**Animatronic plesiosaur for park ponds**

**Who and why**
- Dinosaur parks and zoos want a moving sea reptile that lies in a shallow pond, beside their land figures.
- Visitors see it from the shore, a few metres away. It must read as one living animal.

**What it is**
- A long-necked plesiosaur with an open mouth, teeth, eyes, four flippers and a tail.
- Its wrinkled skin runs unbroken over every joint.

**Size and site**
- At least 3.5 m from snout to tail tip, measured along the body.
- All movement stays inside a clear area of 4.5 x 3 m.
- Water is 460 mm deep at most, over flat concrete that takes M12 anchors.
- The head stays above the water.
- 150 kg at most, with whatever it stands on.

**Movement**
- Neck: the snout sweeps at least 1.2 m sideways.
- Head nods at least 25°, jaw moves at least 25°, each flipper at least 25°, tail at least 35°.
- Calm pace: 5 to 9 s there and back; the jaw under 3 s.

**Duty and safety**
- Runs outdoors through opening hours, with no greasing.
- Parked, it survives a 150 N hand on snout, chin, flipper or tail tip. Nobody can reach it while it runs.
- 24 V and 380 W rated. Mains, motor drivers and remote control sit in a separate shore cabinet.
- Electrical parts under water are IP68, those above it at least IP65.

**Service**
- Staff can disconnect the figure and lift it out of the pond without opening its skin.

**Business**
- 24 a year, made to order.
- Middle price: cheaper than a film prop, sturdier than a shop display.
- Processes and suppliers are open.

## Design

**What the pond and the hand ask for**

The water sets the heights. I put the pivots of neck, flippers and tail in one plane 520 mm above the floor, and the four body motors on a deck whose top is at 573 mm, 113 mm above the highest water. The stand, the lower frame and belly, the lower neck bearing and the main cable with its connector stand in water.

The hand sets the strength. The snout is 2.0 m from the neck's axis, so 150 N sideways makes 301 N·m. Downward it adds to the neck's own moment. With estimated masses that is 17 kg × 9.81 × 0.8 m + 3.5 kg × 9.81 × 1.7 m = 192 N·m, so the root sees about 490 N·m.

**Six motors for eight joints**

Each motor turns one way and drives a crank. A rod with two ball ends rocks the joint. The crank's throw limits the travel, so no control fault can overrun it. A home switch parks each crank at or near a dead centre, where the rod pulls nearly through the motor shaft and turns it far less than at mid-stroke.

| Choice | Alternative | Why it loses |
|---|---|---|
| Crank and rod | Gearmotor on the joint's axis | The parked hand puts 301 N·m into a 25 N·m gearbox |
| Electric drive | Air cylinders | The neck needs 301 / 0.125 = 2,400 N to hold; at 6 bar that is a 71 mm bore, plus a compressor and hoses |
| One motor per flipper pair, with a tie rod | Four motors | Two more at 3 A add 144 W to 379 W. Smaller ones would fit the power, but still add two gearboxes, cables and drivers |
| Neck tube Ø42.4 x 5 | Ø33.7 x 4 | 490 N·m / 2,490 mm³ = 197 MPa, too near the 235 MPa yield for a welded root |
| Cloth sleeves over the joints | Foam through the joints | At the neck's root the skin's edge moves 124 mm × 0.35 rad = 43 mm each way; thick foam would resist that |

The tie rod makes both flippers of a pair turn in the same sense, so one goes forward as the other goes back.

**Torque at each joint**

| Joint | Needs | Drive gives |
|---|---|---|
| Neck | Bearings 2 × 1,400 N × 0.018 m × 0.2 = 10 N·m; inertia 24 kg·m² × 0.25 rad/s² = 6 N·m | 25 / 0.051 × 0.14 = 69 N·m |
| Nod | 3.5 kg × 9.81 × 0.18 m = 6 N·m | 6 / 0.0132 × 0.049 = 22 N·m |
| Jaw | About 1 N·m of its own weight | 1.8 / 0.016 × 0.059 = 6.6 N·m |
| Flipper pair | Bushes, sleeves, skimming water | 54 N·m at the least point of the turn |
| Tail | Bushes and sleeve | 42 N·m at the least point |

The surplus is there for the sleeves, whose stiffness is unknown until the first figure runs. A tension spring over the nod pivot pulls about 61 N at 50 mm. That is 3 N·m, half the head's weight.

**A neck that hangs two metres out**

The bent Ø42.4 x 5 tube carries 490 N·m / 4,930 mm³ = 99 MPa. It is welded to a hub that is pinned to a Ø30 stainless shaft. Two stainless F206 flange units hold the shaft, with their bearing centres 136 mm apart. Ball bearings would need grease and seals under water, so the inserts are plain polymer. The neck's weight loads them at 1,400 N / (36 × 24 mm) = 1.6 MPa.

Twelve hoops and four stringers round the tube carry the foam. Flippers and tail have Ø20 stainless shafts in flanged acetal bushes. These shafts run wet and unpainted, and the limb frames are welded to them, so those frames are stainless too.

**A skin that hides the joints**

Closed-cell foam carries the wrinkles and scales. It stops short at each joint, and a wrinkled sleeve of stretch cloth bridges the gap. Stretch cloth and 1.2 mm of silicone then cover the foam and sleeves. Six Ø20 holes let the belly flood and drain, so trapped air does not lift it.

**Making 24 a year**

This volume pays for simple moulds but not for press tools or castings.

| Pieces | Material | Process and what it asks |
|---|---|---|
| Stand, chassis tubes | S235 | Sawn square tube, welded; ends in the water welded shut |
| Deck, brackets, lifting lugs, levers of neck and jaw | S235 plate | Laser cut; flat outlines, tapped where needed |
| Trunk and neck cage, neck tube, outlines of skull and jaw | S235 rod, tube and flat bar | Bent, rolled or sawn, then welded |
| Pivot blocks, hub, nod housing, spacer on the jaw's lever | S235 bar | Bored, then reamed after welding has pulled them |
| Limb frames | 304 | Laser cut, sawn, bent, welded |
| Shafts, other spacers | 304 | Turned |
| Cranks; rods | 304 | Laser cut, reamed and tapped; cut and threaded |
| Hide | Polyurethane foam | Moulded from one sculpture, in parts that leave the mould |
| Sleeves | Stretch cloth | Drawn over wrinkled pads, soaked in silicone |
| Mouth lining; tongue | EPDM | Cut from sheet; pressed |
| 44 teeth | Resin | Printed on their pegs |

Each flipper hide serves as the top of one flipper and the underside of the opposite one, so two shapes cover four halves per pair.

The main bought parts are gearmotors, rod ends, bearings, bushes, switches, spring pin, eyes, glands, connector and fasteners.

**One cable to shore**

A submersible cable meets an IP68 connector in an open fork on the rear leg, below the belly. It rises to a sealed box on the deck. Four leads run on to nod and jaw, tied at six places along the neck tube, with slack loops at the moving joints.

**Assembly and service**

1. Weld the frames, paint the mild steel ones, then bolt the chassis to the stand at two flanges.
2. Fit bearings, neck, head, jaw and limbs.
3. Wire the deck on the bench, lower it in and connect the rods.
4. Fit the head drives, tie the cables and run the bare frame.
5. Glue on foam, mouth and eyes, close belly and back, wrap the sleeves and lay the skin.

The flanges and the connector lie outside the skin. Eight bolts and one plug free the figure. For an overhaul the skin is slit along the flanks and round the lifting lugs, and the back lifts off with its cage.

The neck decides where the figure can be lifted. Trunk and limbs weigh about 83 kg, centred 0.54 m behind the neck's axis, so the whole figure's centre of mass lies (83 × 0.54 − 17 × 0.8 − 3.5 × 1.7) / 103.5 = 0.24 m behind it. That is 80 mm ahead of the front leg, and a lift at the legs would tip the figure over. Two lugs therefore rise from the spine, 145 and 985 mm behind the axis. They stand about 50 mm out of the back's ridge, painted in the skin's colour, and silicone seals the skin round them. If the whole weight pulled 20° sideways on the front lug, it would see 103.5 kg × 9.81 × sin 20° × 0.26 m = 90 N·m, and 90 N·m / 667 mm³ = 135 MPa against 235.

A two-leg chain with shortening hooks keeps the figure level, with about 1.0 m to the front lug and 1.27 m to the rear one. The neck is parked first, which brings it nearly straight ahead, and the lift pauses at the surface while the belly drains. The chain is drawn tight before the eight bolts come out, and the figure stays on it until its flanges are bolted down again, in the pond or to a trestle ashore, because it can tip forward on its legs alone.

**Check against the brief**

| Target | Verdict |
|---|---|
| Length 3.5 m | Met: 503 + 1,831 + 1,270 + 780 = 4,384 mm |
| Clear area 4.5 x 3 m | Met: about 4.0 x 2.55 m with all joints at their limits |
| Water 460 mm, M12 anchors | Met: motors above it, one anchor in each of four pads |
| Head above water | Met: the open chin stays about 0.2 m clear with the head nodded down |
| 150 kg | 137 kg estimated; to be weighed, since the skin is built up by hand |
| Snout sweep 1.2 m | Met: 2 × 2.0 m × sin 20° = 1.37 m |
| Nod, jaw, flippers 25°; tail 35° | Met: 30° each; about 39° |
| Pace | Met: neck 7.5 s, limbs and nod 6 s, jaw 2 s |
| All-day running, no greasing | No grease points; wear to be tested, and the motors' heat under the closed foam measured over a full day |
| 150 N hand, parked | Not yet shown: the frames and bolts worked here stay below yield, and the gearboxes below their peak torque, but the side load on the motors' shafts is open |
| Nobody in reach while it runs | Open until the park confirms the fence and its locked gate |
| 24 V, 380 W | Met: 15.8 A × 24 V = 379 W |
| IP68 under water, IP65 above | Met: jaw motor IP65, the other motors IP67, connector and box IP68 |
| Lift out without opening the skin | Met by the sum above: bolts, plug and lifting lugs are outside the skin, and the centre of mass lies between the lugs. A test lift from the pond comes before release |
| Unbroken skin | Met: sleeves and silicone cross every joint |
| Middle price | Not costed; bought parts and hours of work must be priced before the first offer |

**Where it is weak**

- The jaw's M6 lever bolt takes 150 N × 285 / 57 = 750 N at 13.5 mm from the lever. Alone it would see 10.1 N·m / 12.7 mm³ = 795 MPa against 600, so its 9 mm spacer is welded to the lever and carries that moment at 10.1 N·m / 259 mm³ = 39 MPa. The bolt is left with 750 N × 4.5 mm / 12.7 mm³ = 266 MPa. The lever, 20 x 5 mm, sees 128 MPa in bending and, with the rod 16 mm from its middle, 750 N × 16 mm / 141 mm³ = 85 MPa in twist, together 195 MPa against 235. At the crank the spacer is loose, and the M6 bolt there can see 750 N × 8 mm / 12.7 mm³ = 472 MPa against 600.
- The neck rod's M10 bolts have little to spare. With the hand on the parked snout, 2,400 N × 13 mm = 31 N·m, and 31 N·m / 62 mm³ = 500 MPa against 600 MPa.
- The tail's root plate is weakest where its fork begins: 150 N × 0.72 m / 665 mm³ = 162 MPa against 210 MPa. The flippers' plates have the same section and a 0.65 m arm, which makes 147 MPa.
- A hand pressing straight down on the parked head can leave about 7 N·m on the nod gearbox, above its rated 6 but below its peak of 12, and one square on the open chin 750 N × 4.2 mm = 3.2 N·m on the jaw's, rated 1.8 with a peak of 3.6.
- The hand also bends the motors' shafts. The jaw's, Ø8, sees 750 N × 23 mm / 50 mm³ = 345 MPa even without its flat, about the yield of annealed 420 steel, and the neck's takes 2,400 N from the side. Before release the makers must state the shafts' hardness and permitted side load. If either falls short, that crank needs an outboard bearing or its motor a thicker shaft.
- At mid-stroke the same hand overloads the gears, and there is no slip clutch. The pond alone doesn't keep people away, since a child can wade through 460 mm of water. The figure therefore runs only behind a fence on the shore, which the park has yet to agree to put up. Its gate stays locked until the home switches show all six cranks parked, and a switch on it drops the contactor in the motors' supply. Lock and switch are tried on site before the first show.
- With every drive at its peak the figure draws 31.6 A, so the shore supply must give about 760 W for short times.
- Foam clearance is small, about 5 mm at the tail's lever and 2 mm at the jaw's crank. Both need checking on each figure before the skin goes on.
- Any repair under the back means cutting and resealing the skin.

design.py (build123d, millimetres) builds the pieces and their assembly, and ends with product, the parts list, where each made piece names the folder of its shop programs. Part 1 of 4:

FILE: design.py
"""Animatronic plesiosaur for a pond: a welded skeleton on a stand, six crank drives, eight joints and a foam hide."""
import functools
import math
from bisect import bisect
from collections import defaultdict, namedtuple

from build123d import *


def polar(r, degrees):
    return Vector(r * math.cos(math.radians(degrees)), r * math.sin(math.radians(degrees)))


# ---------------------------------------------------------------- axes
# The trunk's frame: origin on the neck's axis in the trunk's widest plane, x to the tail, y to the animal's right.
TRUNK_Z = 520  # that plane over the pond floor; the water stands 460 deep at most
NECK_CORNERS = [(0, 0, 0), (-130, 0, 0), (-440, 122, 52), (-893, -52, 368), (-1178, -584, 460)]
NECK_BEND = 200
HEAD_HEADING = 217
NOD_BAY = 195  # from the neck's last corner to the nod axis
JAW_AT = (190, -14)  # ahead of and below the nod axis
JAW_OPEN = 34
FRONT_AT, FRONT_HEADING = (95, 270), 92  # the right flippers' axes; the left ones mirror them
REAR_AT, REAR_HEADING = (1040, 180), 69
FRONT_SWING, REAR_SWING = -10, 6  # both flippers of a pair stand so far from the middle of their stroke
TAIL_X = 1270
NECK_RANGE, NOD_RANGE, JAW_RANGE, FLIPPER_RANGE, TAIL_RANGE = (-20, 20), (-15, 15), (-27, 3), (-15, 15), (-20, 20)

# ---------------------------------------------------------------- hide
# At each joint the foam stops short, and a wrinkled sleeve of the skin's stretch cloth runs on across the gap; its cuffs lie flush on spigots of the foam
NECK_MOUTH, TAIL_MOUTH = (35, 124, 124), (25, 82, 82)  # where a sleeve leaves the trunk: distance from the joint's axis, half width, height
FRONT_MOUTH, REAR_MOUTH = (56, 100, 67), (53, 90, 63)
NECK_SLEEVE, TAIL_SLEEVE, FRONT_SLEEVE, REAR_SLEEVE = 225, 193, 218, 215  # where the limbs' spigots end, from their axes
NAPE_SLEEVE, THROAT_SLEEVE, WRIST_LAPS = (-76, 57), (87, 207), 3  # from and to, along the head; wrinkles on a flipper's spigot
CLOTH = 1
NECK_WRINKLE, TRUNK_WRINKLE, TAIL_WRINKLE, WRIST_WRINKLE, THROAT_WRINKLE = 19, 24, 28, 18, 15  # pitches
WRINKLE_SLOPE = 0.27
# The trunk's right side, fold by fold: station, the fold's top (x, y), its end or ends on the widest line (x, y), back, belly, ridge, bow
CHEST, CHEST_FORE, CHEST_AFT, CHEST_HIGH = (190, 0), (0, 180), (330, 398), (172, 210, 16, 1)
HIPS, HIPS_FORE, HIPS_AFT, HIPS_HIGH = (1040, 0), (890, 288), (1185, 135), (126, 160, 10, 1)
BREAST_ROWS = [(0.2, 5, 0, -28, 136, 138, 143, 3, 1.9), (0.5, 75, 0, -16, 152, 152, 164, 10, 1.5)]
SHOULDER_ROWS = [(0.4, 155, 135, -14, 220, 272, 378, 146, 176, 0, 1.8), (0.72, 116, 240, -27, 268, 230, 352, 111, 126, 0, 2), (0.88, 101, 290, -21, 299, 209, 340, 87, 93, 0, 2)]
BARREL_ROWS = [(0.2, 370, 0, 450, 420, 198, 250, 20, 1.3), (0.42, 550, 0, 570, 418, 211, 268, 20, 1.5), (0.62, 720, 0, 685, 392, 194, 255, 16, 1.5),
               (0.82, 890, 0, 795, 342, 160, 214, 12, 1.3)]
HAUNCH_ROWS = [(0.5, 1046, 122, 938, 266, 1164, 166, 104, 124, 0, 2)]
RUMP_ROWS = [(0.5, 1170, 0, 1238, 106, 101, 118, 5, 1.5), (0.85, 1258, 0, 1278, 89, 91, 94, 1, 1.9)]
BACK_FULL = 1.75  # 2 would be an ellipse; the back falls away from its ridge
# Neck: length along its centre line, half width, height, depth
NECK_ROWS = [(*NECK_MOUTH, NECK_MOUTH[2]), (115, 94, 106, 88), (200, 84, 104, 78), (330, 81, 92, 76), (460, 86, 90, 88), (620, 83, 84, 90), (800, 76, 82, 84), (1030, 75, 78, 72),
             (1200, 72, 74, 71), (1400, 70, 71, 70), (1600, 70, 72, 70), (1700, 74, 76, 75), (1755, 78, 80, 79)]
# Head, throat, jaw, flippers: length, left edge, right edge, height
NAPE_ROWS = [(NAPE_SLEEVE[1], 84, -84, 84), (85, 87, -87, 91)]
SKULL_ROWS = [NAPE_ROWS[-1], (130, 91, -91, 98), (175, 99, -99, 103), (220, 101, -101, 104), (265, 92, -92, 94), (305, 78, -78, 79), (345, 61, -61, 66),
              (385, 50, -50, 45), (430, 44, -44, 35), (468, 37, -37, 31), (488, 28, -28, 25), (499, 17, -17, 17), (503, 8, -8, 9)]
THROAT_ROWS = [(NAPE_SLEEVE[1], 84, -84, 79), (85, 87, -87, 80), (130, 91, -91, 86), (165, 93, -93, 83), (192, 88, -88, 76.5), (THROAT_SLEEVE[1], 89, -89, 81)]
THROAT_FULL = [(0, 2), (110, 2), (192, 2.6), (THROAT_SLEEVE[1], 2.6)]  # its section fills out to that of the jaw
JAW_ROWS = [(0, 85, -85, 61), (20, 85, -85, 57), (40, 83, -83, 47), (90, 72, -72, 40), (150, 55, -55, 33), (205, 40, -40, 28), (248, 32, -32, 25),
            (272, 24, -24, 20), (285, 9, -9, 9)]
FRONT_ROWS = [(*FRONT_MOUTH[:2], -FRONT_MOUTH[1], FRONT_MOUTH[2]), (128, 102, -68, 46), (200, 114, -75, 40), (280, 128, -116, 35), (340, 127, -150, 32), (410, 110, -147, 29), (490, 81, -141, 24),
              (545, 43, -155, 20), (600, -26, -180, 16), (645, -88, -198, 12), (672, -136, -200, 9), (683, -160, -194, 6)]
REAR_ROWS = [(*REAR_MOUTH[:2], -REAR_MOUTH[1], REAR_MOUTH[2]), (115, 78, -76, 38), (190, 90, -88, 33), (270, 100, -112, 29), (350, 90, -116, 26), (430, 58, -116, 21), (500, 0, -136, 16),
             (550, -66, -156, 10), (578, -118, -156, 6)]  # beyond the wrist
TAIL_CORNERS, TAIL_BEND = [(0, 0, 0), (150, 0, 0), (480, 135, 0), (760, 130, 0)], 200  # beyond the first bend
TAIL_ROWS = [TAIL_MOUTH, (110, 56, 61), (250, 47, 53), (450, 38, 42), (640, 27, 29), (750, 18, 19), (780, 7, 7)]  # length, half width, height
SCALE_PITCH, SCALE_GAP, SCALE_HIGH = 54, 4, 2  # the flippers' polygon scales
EYE_AT, EYE_R, EYE_HIGH, EYE_SUNK = (347, 49), 14, 10, 6  # length along the head and angle from its top; radius, height, depth of its seat
LIDS, LIDS_SUNK, EYE_CORNER = (20, 30), 6, 22  # the swelling round the eye, its middle under the seat, and half the length of its almond opening
BROW, BROW_AT, BROW_WAY = (21, 42), (328, 29, 61), (1, -0.1, -0.14)
KNOBS = [(212, 34, 21, 12), (244, 11, 13, 7), (176, 20, 15, 8), (252, 33, 12, 5), (205, 60, 15, 6), (240, 60, 13, 5), (170, 52, 13, 5), (276, 52, 11, 4),
         (208, 9, 11, 5)]  # length, angle, radius, height
PEBBLE_SIZES, PEBBLE_RISE, LIP_SCALE = (9, 6.5, 4.5), 0.42, 6.5  # radii; a row of lip scales lines both jaws
PALATE, GUM, LINING_INSET = (220, 4), (30, 5), 2  # where each lining begins, and its thickness
TONGUE, TONGUE_X, TONGUE_HIGH = (24, 13, 135), 85, 9  # radii at root and tip, and the length between them
TEETH = {"Fang": (52, 5), "Long tooth": (36, 4), "Tooth": (23, 3.5), "Small tooth": (14, 3)}  # length, radius at the gum
TOOTH_PEG, TOOTH_INSET = (4, 9), 8
# Each side's teeth: kind, length along head or jaw, the way it leans
UPPER_TEETH = [("Fang", 494, 25), ("Fang", 478, 60), ("Long tooth", 456, 80), ("Long tooth", 438, 85), ("Long tooth", 418, 85), ("Tooth", 400, 85),
               ("Tooth", 384, 85), ("Tooth", 368, 85), ("Tooth", 352, 85), ("Small tooth", 338, 85), ("Small tooth", 324, 85)]
LOWER_TEETH = [("Long tooth", 276, 5), ("Long tooth", 266, 15), ("Tooth", 254, 50), ("Tooth", 238, 75), ("Tooth", 220, 80), ("Tooth", 204, 80),
               ("Small tooth", 188, 80), ("Small tooth", 172, 80), ("Small tooth", 156, 80), ("Small tooth", 141, 80), ("Small tooth", 126, 80)]
# The room inside the trunk's foam: x, half width, height, depth; the hoops stand at seven of these rows
HOOP_ROWS = [(270, 345, 138, 182), (370, 370, 152, 202), (470, 382, 160, 214), (570, 380, 161, 218), (670, 358, 152, 210), (770, 318, 141, 194), (870, 266, 124, 172)]
ROOM_ROWS = [(62, 245, 100, 114), (170, 315, 122, 155), *HOOP_ROWS, (950, 232, 106, 152), (1060, 185, 92, 128), (1160, 116, 74, 88), (1225, 86, 54, 62)]
ROOM_SIDES = [(0, -1, -90), (0.59, -0.78, -61), (1, 0, -31), (1, 0, 45), (0.58, 0.75, 65), (0, 1, 90)]  # each flat of the room: a point on it, in shares of the row, and its normal
# Round pockets at the ends of the levers' travel and under the flippers' pivots: x, y, floor, roof
LEVER_BAYS = [(46, 143, -18, 45), (42, 114, -17, 46), (66, 174, -16, 44), (74, 208, -16, 18), (196, 291, -44, 18), (168, 290, -16, 17), (943, 206, -44, 18), (975, 200, -16, 17),
              (1200, 48, -15, 42), (1236, 46, -15, 43), (*FRONT_AT, -64, 5), (*REAR_AT, -64, 5)]
BAY_R = 30
LEG_X, DRAIN_X, DRAIN_Y, DRAIN_D = (320, 820), (420, 520, 620), 60, 20
NECK_HOLLOW, TAIL_HOLLOW = (20, 125), (TAIL_X - 16, 84)  # the round room at each end of the trunk: x, radius
SPIGOT_WALL = 10  # at flippers and tail
# Saddles of the belly's foam, glued under the shoulder, hip and rump tubes, which carry the hide beyond the cage: from x, to x, from y, to y
SADDLES = [(55, 135, 115, 165), (1000, 1080, 40, 80), (1120, 1165, 8, 45)]
NECK_BORE, NOD_HOLLOW, TAIL_BORE, TAIL_BORE_END = 112, 90, 64, 390  # diameters of bores, and the radius of the flare at the nod
SKULL_ROOM, THROAT_ROOM = (30, 236, 72, 85), 68  # from, to and the two radii; radius
JAW_BAY, JAW_BAY_X = [(0, 0), (70, 0), (70, 55), (58, 66), (0, 66)], (150, 215)  # for the eye of the jaw's lever: its section, from and to
SKULL_BOW, SKULL_BOW_Z = [(206, 28), (370, 28), (465, 11)], 7  # half of each outline of flat bar
JAW_BOW, JAW_BOW_Z = [(36, 43.5), (110, 43.5), (245, 10)], -8
BOW_BAR = (6, 12)
JAW_POCKET = [(-1, 1), (88, 1), (88, -13), (28, -28), (-1, -28)]  # for the jaw's lugs and their tie
FRONT_BOW = [(45, 33), (115, 33), (300, 88), (470, 55), (632, -107), (335, -110), (115, -33), (45, -33)]
REAR_BOW = [(45, 33), (110, 33), (260, 68), (395, 45), (525, -85), (270, -80), (110, -33), (45, -33)]
FORK, SPAR, SPAR_START, TAIL_SPAR_END, TIP_PLATE_R = (75, 60), (20, 4), 35, 590, 22  # each limb's tube is let into a forked root plate (length, width)
WIRE, POST, LEVER_T = 6, (50, 3), 10

# ---------------------------------------------------------------- stand and chassis, all
STAND_X, STAND_RAIL_Y, STAND_FOOT, PAD = (-330, 1370), 150, 980, (120, 8)
STAND_POST, FLANGE, FLANGE_BOLTS = 42, (150, 10), 110
TUBE, TUBE_Z = (40, 3), -30  # the cross tubes, and the height of their middle
SPINE_Z = TUBE_Z - TUBE[0] / 2 - POST[0] / 2
SPINE_X, END_CAP = (59, REAR_AT[0] + TUBE[0] / 2), 3
FLANGE_Z = PAD[1] + POST[0] + STAND_POST + FLANGE[1]  # where the figure bolts to its stand
LEG_LENGTH = TRUNK_Z + SPINE_Z - POST[0] / 2 - FLANGE_Z - FLANGE[1]
CAGE_ROD, HOOP_BEND, RIB_TOP, ARCH_INSET, SPOKE_D = 8, 40, -10, 76, 12  # each hoop is a fixed rib and an arch that lifts off with the back
SPOKE_Z = SPINE_Z + POST[0] / 2 + SPOKE_D / 2
SILL, SILL_Z = (20, 5), SPOKE_Z + SPOKE_D / 2
DECK_X, DECK_Y, DECK_Z, DECK_T, DECK_POST_X = (245, 855), (-160, 200), 48, 5, (430, 698)
DECK_PAD, DECK_PAD_Y, DECK_BOLTS = (40, 150, 10), 8, 120
DECK_PORTS, PORT_D = [(315, 150), (700, 145)], 50  # for the home switches' leads
# Lifting lugs on the spine, ahead of and behind the figure's centre of mass, which lies near x = 240: x, height of the eye over the spine
LIFT_LUGS = {"Front lifting lug": (145, 260), "Rear lifting lug": (985, 230)}
LIFT_EYE = (40, 16)  # width, hole for a shackle
BLOCK_HIGH = 47
BUSH, JAW_BUSH = (20, 23, 21.5, 30, 1.5), (10, 12, 10, 18, 1)  # bore, seat, length, flange, its thickness
BLOCK_TOP = -LEVER_T / 2 - BUSH[4]
CLIP_20, CLIP_10 = (19, 1.3, 1.2), (9.6, 1.1, 1)  # DIN 471: groove diameter, groove width, ring thickness
PLAY, END_PLAY = 0.05, 0.5  # off a shaft that runs in bushes; along a shaft, over welded pieces
PIVOT_BEVEL = 5  # on a limb's shaft, filled with weld from above: the root plate's underside runs on the bush and takes no bead
# ---------------------------------------------------------------- neck, head and tail frames, all
# The lower of the neck's bearings stands in the water, so both are stainless flange units with a plain polymer insert, which takes no grease
UCF_SIDE, UCF_BOLTS, UCF_FLANGE, UCF_MIDDLE, UCF_HIGH, NECK_SHAFT = 108, 83, 14, 18, 40.2, 30  # housing F206
UCF_RING, UCF_COLLAR, UCF_SEAT, UCF_GRUBS = (36, 38.1), (46, 10.1), (62, 24), (120, 240)  # sleeve, its thrust collar, insert: 1.6 MPa from the neck's weight
UCF_GRUB = (UCF_COLLAR[0] - NECK_SHAFT) / 2
NECK_PLATE_Z, NECK_HUB, HUB_PIN = 40, (50, 76), (8, -24)
NECK_POST_TOP = NECK_PLATE_Z + LEVER_T + 6
NECK_BEAM, CAP_T, KNEE_X = (42.4, 5), 6, (50, 170)
NECK_HOOPS, NECK_WIRE, TAIL_HOOPS, TAIL_WIRE = range(230, 1551, 120), 5.5, (220, 290, 360), 3.5
NECK_SPOKE, BITE = (12, 5), 0.04  # flat bar; how far crossing wires are squeezed together for welding
NECK_HOOP_R, TAIL_HOOP_R = (NECK_BORE - NECK_WIRE) / 2 - WIRE, (TAIL_BORE - TAIL_WIRE) / 2
NOD_PLATE_T, NOD_FLOOR_T, NOD_HOUSING, NOD_BEARING = 4, 5, (58, 58), (20, 47, 14)  # 6204, sealed
NOD_SEAT = NOD_BEARING[1] - 0.02  # N7, reamed through in one pass
CLIP_47 = (49.5, 1.85, 1.75)  # DIN 472: these two rings are the bearings' shoulders
NOD_CLIP_Z = NOD_HOUSING[1] / 2 - NOD_BEARING[2] - CLIP_47[2]
CHEEK_Y, CHEEK_T = 31, 3  # the inner faces of the skull's side plates
LUG_Y, LUG_T = CHEEK_Y + CHEEK_T + JAW_BUSH[4] + END_PLAY, 5
JAW_TUBE = 18
JAW_TIE, JAW_TIE_AT, JAW_HEEL = (16, 2), (24, -14), 12.5  # the tube that makes both sides of the jaw share its load; half the lugs' depth round it
SPRING_EAR, SPRING_PIN, SPRING_D, SPRING_WIRE, EAR_R = (-128, 44), (-5, 50), 16, 2, 7
SPRING_LENGTH = round(math.dist(SPRING_EAR, SPRING_PIN) - EAR_R - WIRE / 2, 1)
# ---------------------------------------------------------------- drives, all
# Gearmotors: gearbox length, width, height, shaft to its far end, can diameter and length, shaft diameter and length, key, screw, screws along and across
Motor = namedtuple("Motor", "length width height end can can_length shaft out key screw along across")
NECK_MOTOR = Motor(105, 90, 70, 45, 68, 130, 18, 22, 6, 6, 80, 70)
LIMB_MOTOR = Motor(92, 76, 60, 38, 58, 110, 15, 22, 5, 6, 70, 56)
NOD_MOTOR = Motor(76, 56, 43, 24, 42, 66, 12, 17, 4, 5, 56, 40)
JAW_MOTOR = Motor(58, 40, 33, 18, 31.5, 52, 8, 15, 0, 4, 48, 30)  # a flat in place of a key
# Female rod ends: bore and thread, ball width, eye width, eye, ball, centre to the shank's end, thread length, shank, hexagon, its length; the spacer under the ball
RodEnd = namedtuple("RodEnd", "d wide eye_wide eye ball reach thread shank flats hexagon spacer")
END_10 = RodEnd(10, 14, 10.5, 26, 19.05, 43, 20, 15, 17, 6.5, 6)
END_8 = RodEnd(8, 12, 9, 22, 15.88, 36, 16, 12.5, 14, 5, 2)
END_6 = RodEnd(6, 9, 6.75, 18, 12.7, 30, 12, 10, 11, 5, 3.5)
# Each crank drive in its own plane: the motor's shaft, the way its can points, the way its home switch lies, throw, rod length, the lever's eye.
# Each switch parks its crank at or near a dead centre. There the 150 N hand leaves under 10 N m on the trunk's gears, 7 on the nod's and 2.6 on the jaw's.
Drive = namedtuple("Drive", "motor end at can switch throw rod eye")
NECK_LEVER, FLIPPER_LEVER, TAIL_LEVER, NOD_LEVER, JAW_LEVER = polar(150, 52), 100, polar(60, 110), polar(50, 253), (60, 122)
DRIVES = {
    "neck": Drive(NECK_MOTOR, END_10, (300, 0), 0, 335, 51, 240.5, NECK_LEVER),
    "front": Drive(LIMB_MOTOR, END_10, (355, -105), 0, 16, 26, 269, Vector(FRONT_AT[0], -FRONT_AT[1]) + polar(FLIPPER_LEVER, 90 + FRONT_SWING)),
    "rear": Drive(LIMB_MOTOR, END_10, (755, -108), 180, 185, 26, 286, Vector(REAR_AT[0], -REAR_AT[1]) + polar(FLIPPER_LEVER, 90 + REAR_SWING)),
    "tail": Drive(LIMB_MOTOR, END_10, (785, 25), 180, 4, 20, 466.5, Vector(TAIL_X, 0) + TAIL_LEVER),
    "nod": Drive(NOD_MOTOR, END_8, (-150, 0), 0, 0, 13.2, 143.5, NOD_LEVER),
    "jaw": Drive(JAW_MOTOR, END_6, (54, 12), 0, 0, 16, 130, Vector(JAW_AT) + polar(JAW_LEVER[0], JAW_LEVER[1] - JAW_OPEN)),
}
HEAD_CRANK_T, HEAD_SPACER_D = 8, 14
JAW_SPACER = CHEEK_Y + JAW_MOTOR.out + END_6.spacer - LUG_Y - LUG_T
NOD_SPACER = CHEEK_Y + NOD_MOTOR.out + END_8.spacer - NOD_PLATE_T / 2
SET_SCREW = 6  # M4
SWITCH, SWITCH_SCREWS, SWITCH_GRIP, SWITCH_GAP, SWITCH_PAD = (30, 10, 12), (17, 26), 7, 1.2, 5
BOX_AT, BOX, BOX_WALL, BOX_SCREWS = (520, 145), (220, 100, 52), 3, (204, 84)
BOARD, BOARD_SCREWS, BOARD_Z, BOSS_DEPTH = (170, 76, 2), (160, 66), 10, 7.5
CHANNELS, CHANNEL_PITCH = ("jaw", "nod", "neck", "front", "rear", "tail"), 24
MOTOR_TERMINAL_Y, SHORE_TERMINAL_Y, SWITCH_TERMINAL_Y, SUPPLY_TERMINAL = -31, -1, 11, (-24, 28)
# Glands: the wall's outward heading, the place along that wall, height
GLANDS = {"neck": (270, -14, 39), "front": (270, 12, 39), "rear": (270, 40, 39), "tail": (0, -26, 40), "nod": (180, 26, 40), "nod switch": (180, 0, 40),
          "jaw": (180, -26, 40), "jaw switch": (180, 26, 15), "neck switch": (180, 0, 15), "front switch": (180, -26, 15),
          "rear switch": (0, -10, 18), "tail switch": (0, 16, 18), "main": (90, -20, 34)}
MAIN_CABLE, MOTOR_CABLE, HEAD_CABLE, SWITCH_CABLE, CORE, SIGNAL_CORE = 16, 7, 6, 4, 2.4, 1.6
LOOM_R, LOOM_ANGLES = (NECK_BEAM[0] + HEAD_CABLE) / 2 + 0.5, {"nod": 68, "nod switch": 51, "jaw": 34, "jaw switch": 17}  # the cables on the neck's beam
LOOM_TIES = (185, 410, 650, 890, 1250, 1490)
NOD_SLACK = (0, 37, -17), (110, 42, -14.5), (0, 10, 26)  # the jaw motor's lead bows aside in the skull: from, to, and how far
# P-clips: the bore, and for each its screw and the way that the cables run. The head's four cables flex only in the loop from the neck's post to the first tie
LOOM_CLIP, LOOM_CLIPS = 12.7, [((268, 108), 205), ((FRONT_AT[0] - 8, 4), 240)]  # on the deck, on the post's cap
LEAD_CLIP, LEAD_CLIPS = 8.2, [((395, 108), -10), ((462, 10), -90), ((790, 112), -10), ((658, 48), -90)]  # under the deck
CLIP_BAND, CLIP_TAB = (10, 1.5), 5
CONNECTOR_X, CONNECTOR_Z, CONNECTOR_D = 710, 195, 28  # on the chassis, under a notch in the belly's seam: the figure leaves its stand with its cable whole
CONNECTOR_FORK = CONNECTOR_D + 1  # with room for the epoxy under water
HEXAGONS = {6: (10, 4), 8: (13, 5.3), 10: (16, 6.4), 12: (18, 7.5)}  # across flats, head height


# ================================================================ helpers
def heading(v):
    return math.degrees(math.atan2(v.Y, v.X))


def between(rows, t):
    """The row at station t, on curves that pass through the given rows and never overshoot them."""
    k = min(max(bisect([r[0] for r in rows], t) - 1, 0), len(rows) - 2)
    rate = lambda i, c: (rows[i + 1][c] - rows[i][c]) / (rows[i + 1][0] - rows[i][0])

    def slope(i, c):
        p, q = rate(max(i - 1, 0), c), rate(min(i, len(rows) - 2), c)
        return 2 * p * q / (p + q) if p * q > 0 else 0

    h = rows[k + 1][0] - rows[k][0]
    u = (t - rows[k][0]) / h
    return [(1 + 2 * u) * (1 - u) ** 2 * rows[k][c] + u * (1 - u) ** 2 * h * slope(k, c) + u * u * (3 - 2 * u) * rows[k + 1][c] + u * u * (u - 1) * h * slope(k + 1, c)
            for c in range(1, len(rows[0]))]


def bent(corners, radius):
    """The centre line of a rod or tube, as straights and arcs in turn; radius is one for all corners, or one for each."""
    points = [Vector(c) for c in corners]
    radii = radius if isinstance(radius, list) else [radius] * len(points)
    edges, last = [], points[0]
    for a, b, c, r in zip(points, points[1:], points[2:], radii):
        u, v = (b - a).normalized(), (c - b).normalized()
        half = math.radians(u.get_angle(v)) / 2
        start, end = b - u * r * math.tan(half), b + v * r * math.tan(half)
        edges += [Edge.make_line(last, start), Edge.make_three_point_arc(start, b + (v - u).normalized() * r * (1 / math.cos(half) - 1), end)]
        last = end
    return edges + [Edge.make_line(last, points[-1])]


def along(line, s):
    """The plane across a centre line at length s: z runs along the line, x lies level and points left."""
    for edge in line:
        if s <= edge.length or edge is line[-1]:
            break
        s -= edge.length
    u = min(max(s / edge.length, 0), 1)
    way = edge % u
    return Plane(edge @ u + way * (s - u * edge.length), x_dir=Vector(0, 0, 1).cross(way), z_dir=way)


def rod(line, d, wall=0):
    """Round rod or tube along a centre line."""
    with BuildPart() as part:
        with BuildSketch(Plane(line[0] @ 0, z_dir=line[0] % 0)):
            Circle(d / 2)
            if wall:
                Circle(d / 2 - wall, mode=Mode.SUBTRACT)
        sweep(path=Wire(line))
    return part.part


def trimmed(corners, radius, start, end):
    """The corners of a centre line that is cut short within its straights."""
    line = bent(corners, radius)
    lengths = [sum(edge.length for edge in line[:2 * k]) for k in range(1, len(corners) - 1)]
    return [along(line, start).origin, *(Vector(c) for c, s in zip(corners[1:], lengths) if start < s < end), along(line, end).origin]


def spheroid(across, upright):
    """A ball about z, flattened or drawn out along it."""
    with BuildPart() as part:
        if across == upright:
            Sphere(across)
        else:
            with BuildSketch(Plane.XZ):
                Ellipse(across, upright)
                split(bisect_by=Plane.YZ)
            revolve(axis=Axis.Z)
    return part.part


def mirrored(piece, about):
    with BuildPart() as part:
        add(piece.mirror(about))
    return part.part


# ================================================================ the sculpture
RIB_POLES = [(0, 1), (7.5, 1.008), (22.5, 1.026), (45, 1.026), (67.5, 1.026), (82.5, 1.004), (90, 1)]  # a quarter round as a spline: angle, radius


def rib_pole(station, side, j):
    """One pole of the rib that runs from the top of a section down to its widest line, and the section's middle."""
    middle, ends, high, ridge, bow, full = station
    turn, out = math.radians(RIB_POLES[j][0]), RIB_POLES[j][1]
    far, up = out * math.sin(turn) ** (2 / full), out * round(math.cos(turn), 9) ** (2 / full)
    across, reach = (ends[0] - ends[1]).normalized(), ends[side] - middle
    wide = across * reach.dot(across)
    return middle + wide * far + (reach - wide) * far ** bow + Vector(0, 0, high * up + ridge * (j == 0)), middle


def ribs(station, steps, depth=lambda t: 0):
    """Left and right ribs at the given stations. Where depth is not 0 they wander, and every second one is sunk as a wrinkle that comes and goes."""
    out = []
    for k, t in enumerate(steps):
        deep = depth(t) if 0 < k < len(steps) - 1 else 0
        step = (steps[k + 1] - steps[k - 1]) / 2 if deep else 0
        ease = min(1, deep, k / 6, (len(steps) - 1 - k) / 6)
        pair = [[], []]
        for side in (0, 1):
            for j in range(len(RIB_POLES)):
                f = (0, 0, 0.38, 0.71, 0.93, 1, 1)[j] * (1 - 2 * side)
                at = t + step * ease * (0.9 * math.sin(0.23 * k + 3 * f) + 0.3 * math.sin(1.1 * k - 5 * f))
                pole, middle = rib_pole(station(at), side, j)
                if deep and k % 2:
                    pitch = (rib_pole(station(at + step / 2), side, j)[0] - rib_pole(station(at - step / 2), side, j)[0]).length
                    pole += (middle - pole).normalized() * pitch * WRINKLE_SLOPE * min(deep, 4 * ease) * (1 + 0.5 * math.sin(1.9 * k + 4 * f))
                pair[side].append(pole)
        out.append(pair)
    return out


def quarter(poles):
    return Edge.make_bspline(poles, [0, 0, 0, 0, 1, 2, 3, 4, 4, 4, 4], 3)


def arch(pair):
    return Edge.make_bspline(pair[0][:0:-1] + pair[1][1:], [0, 0, 0, 0, 1, 2, 3, 4, 4, 5, 6, 7, 8, 8, 8, 8], 3)


def chord(pair):
    return Edge.make_line(pair[1][-1], pair[0][-1])


def strips(edges):
    return [Face.make_surface_from_curves(a, b) for a, b in zip(edges, edges[1:])]


def closed(faces):
    return Solid(Shell(faces)).fix()


def spaced(start, end, step):
    count = max(round(abs(end - start) / step), 1)
    return [start + (end - start) * k / count for k in range(count + 1)]


def wrinkled(pairs, flat=True):
    """The half of a limb above or below its widest line."""
    under = [Face(Wire.make_polygon([p[0][-1] for p in pairs] + [p[1][-1] for p in pairs[::-1]]))] if flat else strips([chord(p) for p in pairs])
    return closed(strips([arch(p) for p in pairs]) + under + [Face(Wire([arch(p), chord(p)])) for p in (pairs[0], pairs[-1])])


def straight(rows, way=1, full=2):
    """Stations of a limb that lies along x."""
    def station(x):
        left, right, high = between(rows, x)
        return Vector(x, (left + right) / 2), (Vector(x, left), Vector(x, right)), way * high, 0, 1, full
    return station


def curved(line, rows, way, square):
    """Stations of a limb that follows a centre line. Up to the length square they lie across the trunk, and then they come round to the line."""
    def station(s):
        wide, *high = between(rows, s)
        at = along(line, s)
        lag = math.degrees(math.atan(at.x_dir.X / at.x_dir.Y)) * min(max(2 - s / square, 0), 1)
        across = at.x_dir.rotate(Axis.Z, lag) * wide / math.cos(math.radians(lag))
        return at.origin, (at.origin + across, at.origin - across), high[0] if way > 0 else -high[-1], 0, 1, 2
    return station


def smooth(rows, way=1, full=2, count=24):
    """The half of a limb without wrinkles, lofted through sections that lie evenly along its outline."""
    run = [(0, rows[0][0])]
    for a, b in zip(rows, rows[1:]):
        run.append((run[-1][0] + math.hypot(b[0] - a[0], max(abs(v - u) for u, v in zip(a[1:], b[1:]))), b[0]))
    steps = [between(run, run[-1][0] * k / count)[0] for k in range(count + 1)]
    return Solid.make_loft([Wire([arch(p), chord(p)]) for p in ribs(straight(rows, way, full), steps)])


def sunk(station, by):
    """The same stations, that much under the surface."""
    def inner(t):
        middle, ends, high, *rest = station(t)
        return middle, [end - (end - middle).normalized() * by for end in ends], high - math.copysign(by, high), *rest
    return inner


def sleeve_ribs(station, start, end, pitch, laps=1, deep=1.3):
    """The ribs of a sleeve's outside and inside. Its first cuff is one wrinkle (three ribs) long, its last one as many wrinkles as laps."""
    def layer(under):
        def cuff(at, wrinkles):
            return [ribs(sunk(station, under + k % 2 * pitch / 2 * WRINKLE_SLOPE), [at + k * pitch / 2])[0] for k in range(2 * wrinkles + 1)]
        free = ribs(sunk(station, under), spaced(start + pitch, end - laps * pitch, pitch / 2), lambda t: deep)
        return cuff(start, 1) + free[1:-1] + cuff(end - laps * pitch, laps)
    return Sleeve(layer(0), layer(CLOTH))


def placed(at, pairs):
    return [[[(at * Pos(pole)).position for pole in side] for side in pair] for pair in pairs]


NOD_AT = Vector(NECK_CORNERS[-1]) + polar(NOD_BAY, HEAD_HEADING)
NECK_LINE = bent([*NECK_CORNERS, NOD_AT], NECK_BEND)
NECK_LENGTH = sum(edge.length for edge in NECK_LINE)
TAIL_LINE = bent(TAIL_CORNERS, TAIL_BEND)
Sleeve = namedtuple("Sleeve", "outside inside")


def neck_sleeve(way):
    return sleeve_ribs(curved(NECK_LINE, NECK_ROWS, way, NECK_SLEEVE), NECK_MOUTH[0], NECK_SLEEVE, NECK_WRINKLE)


def nape_sleeve(way):
    wide, high, deep = between(NECK_ROWS, NECK_LENGTH + NAPE_SLEEVE[0])
    rows = [(NAPE_SLEEVE[0], wide, -wide, high if way > 0 else deep), *(NAPE_ROWS if way > 0 else THROAT_ROWS)]
    return sleeve_ribs(straight(rows, way), *NAPE_SLEEVE, NECK_WRINKLE)


def tail_sleeve(way):
    return sleeve_ribs(curved(TAIL_LINE, TAIL_ROWS, way, TAIL_SLEEVE), TAIL_MOUTH[0], TAIL_SLEEVE, TAIL_WRINKLE)


def wrist_sleeve(rows, end, way, swing=0):
    """Along x from the flipper's axis; between its cuffs it is bent by the flipper's swing."""
    def bend(pairs):
        free = len(pairs) - 3 - 2 * WRIST_LAPS
        return [placed(Rot(0, 0, swing * min(max((k - 2) / free, 0), 1)), [pair])[0] for k, pair in enumerate(pairs)]
    return Sleeve(*map(bend, sleeve_ribs(straight(rows, way), rows[0][0], end, WRIST_WRINKLE, WRIST_LAPS, deep=1)))


def throat_sleeve():
    return sleeve_ribs(lambda x: straight(THROAT_ROWS, -1, between(THROAT_FULL, x)[0])(x), *THROAT_SLEEVE, THROAT_WRINKLE)


@functools.cache
def trunk_form(way):
    """The right side of the back (way 1) or belly (-1). Its folds fan out from the neck, arch over shoulder and haunch, and ring the barrel."""
    def limb_mouth(at, turn, mouth):
        out, wide, high = mouth
        middle = Vector(at) + polar(out, turn)
        fore, aft = middle + polar(wide, turn + 90), middle + polar(wide, turn - 90)
        return 1, middle.X, middle.Y, fore.X, fore.Y, aft.X, aft.Y, high, high, 0, 2

    def folds(rows, length, deep):
        def station(t):
            x, y, *ends, back, belly, ridge, bow = between(rows, t)
            other = ends[2:] or (ends[0], -ends[1])
            return Vector(x, y), (Vector(*ends[:2]), Vector(*other)), back if way > 0 else -belly, ridge * (way > 0), bow, max(BACK_FULL, 1 + bow / 2) if way > 0 else 2
        return ribs(station, spaced(0, 1, TRUNK_WRINKLE / 2 / length * (1 if way > 0 else 1.4)), lambda t: deep if way > 0 else 0.7)

    neck, tail, front, back = NECK_MOUTH[1], TAIL_MOUTH[1], -NECK_MOUTH[0], TAIL_X + TAIL_MOUTH[0]
    breast = folds([(0, front, 0, front, neck, neck, neck, 0, 2), *BREAST_ROWS, (1, *CHEST, *CHEST_FORE, *CHEST_HIGH)], 190, 1)
    shoulder = folds([(0, *CHEST, *CHEST_FORE, *CHEST_AFT, *CHEST_HIGH), *SHOULDER_ROWS, limb_mouth(FRONT_AT, FRONT_HEADING, FRONT_MOUTH)], 310, 1)
    barrel = folds([(0, *CHEST, *CHEST_AFT, *CHEST_HIGH), *BARREL_ROWS, (1, *HIPS, *HIPS_FORE, *HIPS_HIGH)], 790, 1)
    haunch = folds([(0, *HIPS, *HIPS_FORE, *HIPS_AFT, *HIPS_HIGH), *HAUNCH_ROWS, limb_mouth(REAR_AT, REAR_HEADING, REAR_MOUTH)], 190, 0.7)
    rump = folds([(0, *HIPS, *HIPS_AFT, *HIPS_HIGH), *RUMP_ROWS, (1, back, 0, back, tail, tail, tail, 0, 2)], 215, 0.7)
    breast = [pair[::-1] for pair in neck_sleeve(way).inside[2::-1]] + breast
    shoulder += placed(Pos(FRONT_AT) * Rot(0, 0, FRONT_HEADING), wrist_sleeve(FRONT_ROWS, FRONT_SLEEVE, way).inside[:3])
    haunch += placed(Pos(REAR_AT) * Rot(0, 0, REAR_HEADING), wrist_sleeve(REAR_ROWS, REAR_SLEEVE, way).inside[:3])
    rump += placed(Pos(TAIL_X, 0), tail_sleeve(way).inside[:3])
    sheets = [[p[side] for p in part] for part, side in ((breast, 0), (shoulder, 0), (shoulder[::-1], 1), (barrel, 0), (haunch, 0), (haunch[::-1], 1), (rump, 0))]
    once = lambda points: [p for p, q in zip(points, points[1:] + points[:1]) if (p - q).length > 1e-6]
    ends = [Vector(back + TAIL_WRINKLE, 0), Vector(front - NECK_WRINKLE, 0)]
    faces = [face for sheet in sheets for face in strips([quarter(r) for r in sheet])]
    faces += [Face(Wire.make_polygon(once([r[-1] for sheet in sheets for r in sheet] + ends))), Face(Wire.make_polygon(once([p[0][0] for p in breast + barrel + rump] + ends)))]
    faces += [Face(Wire([quarter(p[0]), quarter(p[1]), chord(p)])) for p in (shoulder[-1], haunch[-1])]
    faces += [Face(Wire([quarter(r), Edge.make_line(r[-1], end), Edge.make_line(end, r[0])])) for r, end in zip((rump[-1][0], breast[0][0]), ends)]
    return closed(faces)


@functools.cache
def neck_ribs(way):
    middle = ribs(curved(NECK_LINE, NECK_ROWS, way, NECK_SLEEVE), spaced(NECK_SLEEVE + CLOTH, NECK_LENGTH + NAPE_SLEEVE[0] - CLOTH, NECK_WRINKLE / 2), lambda s: 1)
    return neck_sleeve(way).inside[-3:] + middle + placed(Pos(NOD_AT) * Rot(0, 0, HEAD_HEADING), nape_sleeve(way).inside[:3])


def neck_form(way):
    return wrinkled(neck_ribs(way), flat=False)


def tail_form(way):
    steps = spaced(TAIL_SLEEVE, TAIL_ROWS[-1][0], TAIL_WRINKLE / 2)
    return wrinkled(tail_sleeve(way).inside[-3:] + ribs(curved(TAIL_LINE, TAIL_ROWS, way, TAIL_SLEEVE), steps, lambda s: 0.9 - s / 1100))


def nape_ribs(rows, way, end):
    """The wrinkled rear of the head, from its spigot onward."""
    return nape_sleeve(way).inside[-3:] + ribs(straight(rows, way), spaced(rows[0][0], end, THROAT_WRINKLE / 2), lambda x: 1)


def throat_form():
    return wrinkled(nape_ribs(THROAT_ROWS, -1, THROAT_SLEEVE[0]) + throat_sleeve().inside[:3])


def on_skin(rows, x, turn):
    """The point of a smooth limb at length x and an angle from its top, and the normal there."""
    def point(x, turn):
        left, right, high = between(rows, x)
        return Vector(x, (left + right) / 2 + (left - right) / 2 * math.sin(turn), high * math.cos(turn))
    here = point(x, turn)
    return here, (point(x + 0.5, turn) - here).cross(point(x, turn + 0.01) - here).normalized()


def eye_seat(side):
    at, normal = on_skin(SKULL_ROWS, EYE_AT[0], side * math.radians(EYE_AT[1]))
    return Plane(at - normal * EYE_SUNK, x_dir=Vector(0, 0, 1).cross(normal), z_dir=normal)


def brow_seat():
    return Plane(BROW_AT, x_dir=Vector(0, 1, 0).cross(Vector(BROW_WAY)), z_dir=BROW_WAY)


def in_brow(at, grown=0):
    p = brow_seat().to_local_coords(at)
    return math.hypot(math.hypot(p.X, p.Y) / (BROW[0] + grown), p.Z / (BROW[1] + grown)) < 1


def lip_scales(rows, start, way=1):
    """The row along the left lip, as (middle, normal, radius, height)."""
    found = []
    for x in spaced(start, rows[-2][0], 0.5):
        at, normal = on_skin(rows, x, math.acos((LIP_SCALE + 2.5) / between(rows, x)[2]))
        at, normal = Vector(at.X, at.Y, way * at.Z), Vector(normal.X, normal.Y, way * normal.Z)
        if not found or (at - found[-1][0]).length > 2 * LIP_SCALE + 2:
            found.append((at, normal, LIP_SCALE, LIP_SCALE * PEBBLE_RISE))
    return found


def pebbles():
    """The scales of the head's left side: knobs, lip and brow first, then ever smaller ones wherever there is room."""
    found = [(*on_skin(SKULL_ROWS, x, math.radians(turn)), r, high) for x, turn, r, high in KNOBS] + lip_scales(SKULL_ROWS, PALATE[0])
    eye, brow, small = eye_seat(1).origin, brow_seat(), PEBBLE_SIZES[-1]
    for k, turn in enumerate((143, 173, 203)):
        for z in range(-20 + k % 2 * 6, 30, 12):
            out = polar(BROW[0] * math.sqrt(1 - (z / BROW[1]) ** 2), turn)
            at = brow.from_local_coords(out + Vector(0, 0, z))
            found.append((at, (at - brow.from_local_coords((0, 0, z * (BROW[0] / BROW[1]) ** 2))).normalized(), small, small * PEBBLE_RISE))
    spots = [(x, turn, *on_skin(SKULL_ROWS, x, math.radians(turn))) for x in spaced(SKULL_ROWS[0][0], SKULL_ROWS[-2][0], 2.5) for turn in range(3, 88, 2)]
    for r in PEBBLE_SIZES:
        for x, turn, at, normal in spots:
            room = 1.2 + (7 * (1 + math.sin(0.07 * x + 0.2 * turn)) + max(x - EYE_AT[0], 0) if r == PEBBLE_SIZES[0] else 0)
            free = x > SKULL_ROWS[0][0] + r + 1 and at.Y > r + 1 and at.Z > r + 2 and (at - eye).length > LIDS[1] - 4 + r
            if free and all((at - p).length > r + q + room for p, _, q, _ in found[::-1]) and not in_brow(at, 2):
                found.append((at, normal, r, r * PEBBLE_RISE))
    return found


def both_sides(shape, at, x_dir, z_dir):
    """A shape on a seat of the left side, and again on the right."""
    return [shape.moved(Plane(*(Vector(v.X, side * v.Y, v.Z) for v in (at, x_dir, z_dir))).location) for side in (1, -1)]


def domes(scales):
    found = []
    for at, normal, r, high in scales:
        radius = (r * r + high * high) / (2 * high)
        found += both_sides(Solid.make_sphere(radius), at + normal * (high - radius), -normal, normal.cross(Vector(1, 0, 0)))
    return found


@functools.cache
def head_form():
    eye, brow = eye_seat(1), brow_seat()
    lids = both_sides(spheroid(*LIDS), eye.offset(-LIDS_SUNK).origin, -eye.z_dir, eye.x_dir)
    almond = Face(Wire([Edge.make_three_point_arc((-EYE_CORNER, 0), (0, side * (EYE_R + 0.3)), (EYE_CORNER, 0)) for side in (1, -1)]))
    skull = smooth(SKULL_ROWS).fuse(*both_sides(spheroid(*BROW), brow.origin, brow.x_dir, brow.z_dir), *lids)
    skull = skull.cut(*both_sides(Solid.extrude(almond, (0, 0, LIDS[1])), eye.origin, eye.x_dir, eye.z_dir)).fuse(*domes(pebbles()))
    return skull.cut(Solid.make_box(600, 300, 50, Plane((0, -150, -50)))).fuse(wrinkled(nape_ribs(NAPE_ROWS, 1, NAPE_ROWS[-1][0])))


def flipper_form(rows, wrist):
    """The upper half of a flipper, along x from its axis: a wrinkled wrist, then a net of grooves that parts its hide into polygon scales."""
    paddle = wrinkled(wrist_sleeve(rows, wrist, 1).inside[-2 * WRIST_LAPS - 1:] + ribs(straight(rows), spaced(wrist, rows[-1][0], 13))[1:])
    start, end = wrist + 2, rows[-1][0] - 45
    wander = lambda p: p + Vector(math.sin(0.09 * p.X + 0.13 * p.Y), math.sin(0.11 * p.X - 0.07 * p.Y)) * SCALE_PITCH * 0.13
    with BuildSketch(Plane.XY.offset(7)) as net:
        with Locations(((start + end) / 2, -60)):
            Rectangle(end - start, 400)
        for i in range(12):
            for j in range(-5, 4):
                middle = Vector(start - 6 + i * SCALE_PITCH * math.sqrt(3) / 2, (j + i % 2 / 2) * SCALE_PITCH)
                cell = Wire.make_polygon([wander(middle + polar(SCALE_PITCH / math.sqrt(3), 60 * k)) for k in range(6)])
                add(Face(cell.offset_2d(-SCALE_GAP / 2, kind=Kind.INTERSECTION)), mode=Mode.SUBTRACT)
    grooves = Compound([Solid.extrude(face, (0, 0, rows[0][3])) for face in net.sketch.faces()]).cut(paddle.moved(Pos(0, 0, -SCALE_HIGH)))
    return paddle.cut(grooves)


# ================================================================ hide: moulded foam halves and cloth sleeves, under one silicone skin
def hide(form, hollows):
    with BuildPart() as part:
        add(form)
        add(hollows, mode=Mode.SUBTRACT)
    return part.part


def cloth_tube(upper, lower):
    """A sleeve from the ribs of its two halves."""
    with BuildPart() as part:
        add(closed([face for half in (upper, lower) for face in strips([arch(p) for p in half.outside + half.inside[::-1] + half.outside[:1]])]))
    return part.part


def room_outline(row, inset=0):
    """The corners of the trunk's room at one row, from the right of its floor round to the left."""
    x, wide, high, deep = row
    sides = [(polar(1, turn), polar(1, turn).dot(Vector(y * wide, z * (high if z > 0 else deep))) - inset) for y, z, turn in ROOM_SIDES]
    right = [Vector(x, (p * b.Y - q * a.Y) / a.cross(b).Z, (q * a.X - p * b.X) / a.cross(b).Z) for (a, p), (b, q) in zip(sides, sides[1:])]
    return right + [Vector(x, -p.Y, p.Z) for p in right[::-1]]


def trunk_hollows(way):
    rings = [room_outline(row) for row in ROOM_ROWS]
    flats = [(a[k - 1], a[k], b[k], b[k - 1]) for a, b in zip(rings, rings[1:]) for k in range(len(a))]
    hollows = [closed([Face(Wire.make_polygon(corners)) for corners in (rings[0], *flats, rings[-1])])]
    hollows += [Solid.make_sphere(r).moved(Pos(x, 0) * Rot(0, 0, -90)) for x, r in (NECK_HOLLOW, TAIL_HOLLOW)]
    for rows, at, turn in ((FRONT_ROWS, FRONT_AT, FRONT_HEADING), (REAR_ROWS, REAR_AT, REAR_HEADING)):
        left, right, high = between(rows, rows[0][0] + WRIST_WRINKLE)
        bore = Edge.make_ellipse((left - right) / 2 - SPIGOT_WALL, high - SPIGOT_WALL, Plane((-rows[0][0], (left + right) / 2, 0), x_dir=(0, 1, 0), z_dir=(1, 0, 0)))
        hollows.append(Solid.extrude(Face(Wire([bore])), (2 * rows[0][0] + WRIST_WRINKLE + 1, 0, 0)).moved(Pos(at) * Rot(0, 0, turn)))
    tail = TAIL_MOUTH[0] + TAIL_WRINKLE
    hollows.append(Solid.make_cylinder(between(TAIL_ROWS, tail)[0] - SPIGOT_WALL, tail + 1, Plane.YZ.offset(TAIL_X)))
    hollows += [Solid.make_cylinder(BAY_R, roof - floor, Plane((x, y, floor))) for x, y, floor, roof in LEVER_BAYS]
    if way > 0:  # slots for the lifting lugs
        hollows += [Solid.make_box(LIFT_EYE[0] + 2, LEVER_T + 2, 200, Plane((x - LIFT_EYE[0] / 2 - 1, -LEVER_T / 2 - 1, 60))) for x, _ in LIFT_LUGS.values()]
    if way < 0:
        tubes = [Solid.make_box(TUBE[0], 2 * y, TUBE[0], Plane((x - TUBE[0] / 2, -y, TUBE_Z - TUBE[0] / 2))) for x, y in (FRONT_AT, REAR_AT)]
        tubes.append(Solid.make_box(TAIL_X - REAR_AT[0], TUBE[0], TUBE[0], Plane((REAR_AT[0], -TUBE[0] / 2, TUBE_Z - TUBE[0] / 2))))
        hollows[0] = hollows[0].cut(*[Solid.make_box(x1 - x0, y1 - y0, 200, Plane((x0, y0, TUBE_Z - 200))).cut(tube) for (x0, x1, y0, y1), tube in zip(SADDLES, tubes)])
        hollows.append(Solid.make_cylinder(MAIN_CABLE / 2 + 0.5, 200, Plane((CONNECTOR_X, 0, -280), x_dir=(0, -1, 0))))
        hollows += [Solid.make_box(POST[0], POST[0], 200, Plane((x - POST[0] / 2, -POST[0] / 2, -280))) for x in LEG_X]
        hollows += [Solid.make_cylinder(DRAIN_D / 2, 200, Plane((x, DRAIN_Y, -280))) for x in DRAIN_X]
    return hollows


def neck_hollows():
    return [Solid.make_sphere(NOD_HOLLOW).moved(Location(tuple(NOD_AT), (0, 0, HEAD_HEADING))), rod(NECK_LINE, NECK_BORE)]


def bow_line(half, z):
    return bent([(x, y, z) for x, y in half] + [(x, -y, z) for x, y in half[::-1]], 1.5 * WIRE)


def bow_pocket(half, z):
    """The flat pocket that the outline of skull or jaw lies in."""
    outline = [(half[0][0] - 10, half[0][1] + WIRE / 2), (half[1][0] + 1, half[1][1] + WIRE / 2), (half[2][0] + WIRE / 2, half[2][1] + WIRE / 2)]
    face = Face(Wire.make_polygon([(x, y, -z / 4) for x, y in outline] + [(x, -y, -z / 4) for x, y in outline[::-1]]))
    return Solid.extrude(face, (0, 0, z * 1.25 + math.copysign(BOW_BAR[1] / 2, z)))


def inside_edge(rows, x, inset):
    """How far to the side a point at length x may lie, if it keeps inset from the limb's edge."""
    near = [x + inset * k / 5 for k in range(-4, 5)]
    return min(between(rows, min(u, rows[-1][0]))[0] - math.sqrt(inset ** 2 - (u - x) ** 2) for u in near)


def tooth_spots(rows, teeth):
    return [(kind, x, side * round(inside_edge(rows, x, TOOTH_INSET), 1), side * lean) for kind, x, lean in teeth for side in (1, -1)]


def tooth_sockets(rows, teeth, lining):
    deep = TOOTH_PEG[1] - lining[1]
    return Compound([Solid.make_cylinder(TOOTH_PEG[0] / 2, 2 * deep, Plane((x, y, -deep))) for _, x, y, _ in tooth_spots(rows, teeth)])


def head_hollows():
    start, end, small, large = SKULL_ROOM
    bay = Face(Wire.make_polygon([(JAW_BAY_X[0], y, z) for y, z in JAW_BAY]))
    return [Solid.make_cone(small, large, end - start, Plane((start, 0, 0), x_dir=(0, 0, -1), z_dir=(1, 0, 0))), bow_pocket(SKULL_BOW, SKULL_BOW_Z),
            Solid.extrude(bay, (JAW_BAY_X[1] - JAW_BAY_X[0], 0, 0)), tooth_sockets(SKULL_ROWS, UPPER_TEETH, PALATE)]


def throat_hollows():
    start, end = NAPE_SLEEVE[1] - NECK_WRINKLE - 1, THROAT_SLEEVE[0] + THROAT_WRINKLE + 1
    return [Solid.make_cylinder(THROAT_ROOM, end - start, Plane((start, 0, 0), x_dir=(0, 0, 1), z_dir=(1, 0, 0)))]


def spar_end(bow):
    """Where the spar's mitre meets the slanting side of a flipper's outline."""
    return bow[3][0] + bow[3][1] - WIRE / 2 * math.sqrt(2)


def flipper_hollows(bow):
    spar = Solid.make_cylinder(SPAR[0] / 2, spar_end(bow) + SPAR[0], Plane((0, 0, 0), x_dir=(0, 0, -1), z_dir=(1, 0, 0)))
    outline = Face(Wire.make_polygon([(x, y, -WIRE / 2) for x, y in bow[1:-1]]).offset_2d(WIRE / 2 + 0.5))
    return [spar, Solid.extrude(outline, (0, 0, WIRE))]


def tail_hollows():
    part_of_line = lambda start, end: bent(trimmed(TAIL_CORNERS, TAIL_BEND, start, end), TAIL_BEND)
    return [rod(part_of_line(0, TAIL_BORE_END), TAIL_BORE), rod(part_of_line(TAIL_BORE_END - 10, TAIL_SPAR_END + 2), SPAR[0])]


@functools.cache
def make_back_right():
    return hide(trunk_form(1), trunk_hollows(1))


def make_back_left():
    return mirrored(make_back_right(), Plane.XZ)


@functools.cache
def make_belly_right():
    return hide(trunk_form(-1), trunk_hollows(-1))


def make_belly_left():
    return mirrored(make_belly_right(), Plane.XZ)


def make_neck_upper_hide():
    return hide(neck_form(1), neck_hollows())


def make_neck_lower_hide():
    return hide(neck_form(-1), neck_hollows())


def make_head_hide():
    return hide(head_form(), head_hollows())


def make_throat_hide():
    return hide(throat_form(), throat_hollows())


def jaw_form():
    chin = wrinkled(ribs(straight(JAW_ROWS, -1), spaced(0, JAW_ROWS[-2][0], 8)[:-1] + spaced(JAW_ROWS[-2][0], JAW_ROWS[-1][0], 4), lambda x: 0.6 * (40 < x < 240)))
    return chin.fuse(*domes(lip_scales(JAW_ROWS, GUM[0] + 12, -1))).cut(Solid.make_box(400, 300, 50, Plane((-1, -150, 0))))


def jaw_hollows():
    wide, pin = LUG_Y + LUG_T + 1, JAW_BOW[0][1] + WIRE
    heel = Face(Wire.make_polygon([(x, -wide, z) for x, z in JAW_POCKET]))
    return [Solid.extrude(heel, (0, 2 * wide, 0)), Solid.make_box(GUM[0] + 1, 2 * pin, 13, Plane((-1, -pin, -12))), bow_pocket(JAW_BOW, JAW_BOW_Z), tooth_sockets(JAW_ROWS, LOWER_TEETH, GUM)]


def make_jaw_hide():
    return hide(jaw_form(), jaw_hollows())


@functools.cache
def make_tail_upper_hide():
    return hide(tail_form(1), tail_hollows())


def make_tail_lower_hide():
    return mirrored(make_tail_upper_hide(), Plane.XY)

@functools.cache
def make_front_flipper_hide_a():
    """The top of the right flipper and, turned over, the underside of the left."""
    return hide(flipper_form(FRONT_ROWS, FRONT_SLEEVE), flipper_hollows(FRONT_BOW))


def make_front_flipper_hide_b():
    return mirrored(make_front_flipper_hide_a(), Plane.XY)


@functools.cache
def make_rear_flipper_hide_a():
    return hide(flipper_form(REAR_ROWS, REAR_SLEEVE), flipper_hollows(REAR_BOW))


def make_rear_flipper_hide_b():
    return mirrored(make_rear_flipper_hide_a(), Plane.XY)


def make_neck_sleeve():
    return cloth_tube(neck_sleeve(1), neck_sleeve(-1))


def make_nape_sleeve():
    return cloth_tube(nape_sleeve(1), nape_sleeve(-1))


def make_tail_sleeve():
    return cloth_tube(tail_sleeve(1), tail_sleeve(-1))


def make_throat_sleeve():
    """A trough from the throat to the jaw. Its edges are glued to the rim of the head, and close the corners of the mouth."""
    outside, inside = throat_sleeve()
    around = outside + inside[::-1]
    with BuildPart() as part:
        add(closed(strips([arch(p) for p in around + around[:1]]) + [Face(Wire.make_polygon([p[side][-1] for p in around])) for side in (0, 1)]))
    return part.part


WRISTS = {"front left": (FRONT_ROWS, FRONT_SLEEVE, -FRONT_SWING), "front right": (FRONT_ROWS, FRONT_SLEEVE, FRONT_SWING),
          "rear left": (REAR_ROWS, REAR_SLEEVE, -REAR_SWING), "rear right": (REAR_ROWS, REAR_SLEEVE, REAR_SWING)}


def wrist_halves(name):
    rows, end, swing = WRISTS[name]
    return [wrist_sleeve(rows, end, way, swing) for way in (1, -1)]


def wrist_cloth(name):
    """Cut off square, on the flipper's spigot."""
    upper, lower = wrist_halves(name)
    tube = cloth_tube(upper, lower)
    with BuildPart() as part:
        add(tube)
        split(bisect_by=Plane.YZ.offset(math.floor(min(side[-1].X for side in upper.outside[-1])) - 1), keep=Keep.BOTTOM)
    return part.part


def make_front_left_sleeve():
    return wrist_cloth("front left")


def make_front_right_sleeve():
    return wrist_cloth("front right")


def make_rear_left_sleeve():
    return wrist_cloth("rear left")


def make_rear_right_sleeve():
    return wrist_cloth("rear right")


# ================================================================ mouth and eyes
def lining(rows, teeth, sizes):
    start, thick = sizes
    edge = [(x, round(inside_edge(rows, x, LINING_INSET), 1)) for x in [start, *(r[0] for r in rows[:-1] if r[0] > start + 15), rows[-1][0] - LINING_INSET]]
    with BuildPart() as part:
        with BuildSketch() as outline:
            Polygon(*[(x, -y) for x, y in edge], *edge[::-1], align=None)
            fillet(outline.vertices(), 3)
            with Locations(*[(x, y) for _, x, y, _ in tooth_spots(rows, teeth)]):
                Circle(TOOTH_PEG[0] / 2, mode=Mode.SUBTRACT)
        extrude(amount=thick)
    return part.part
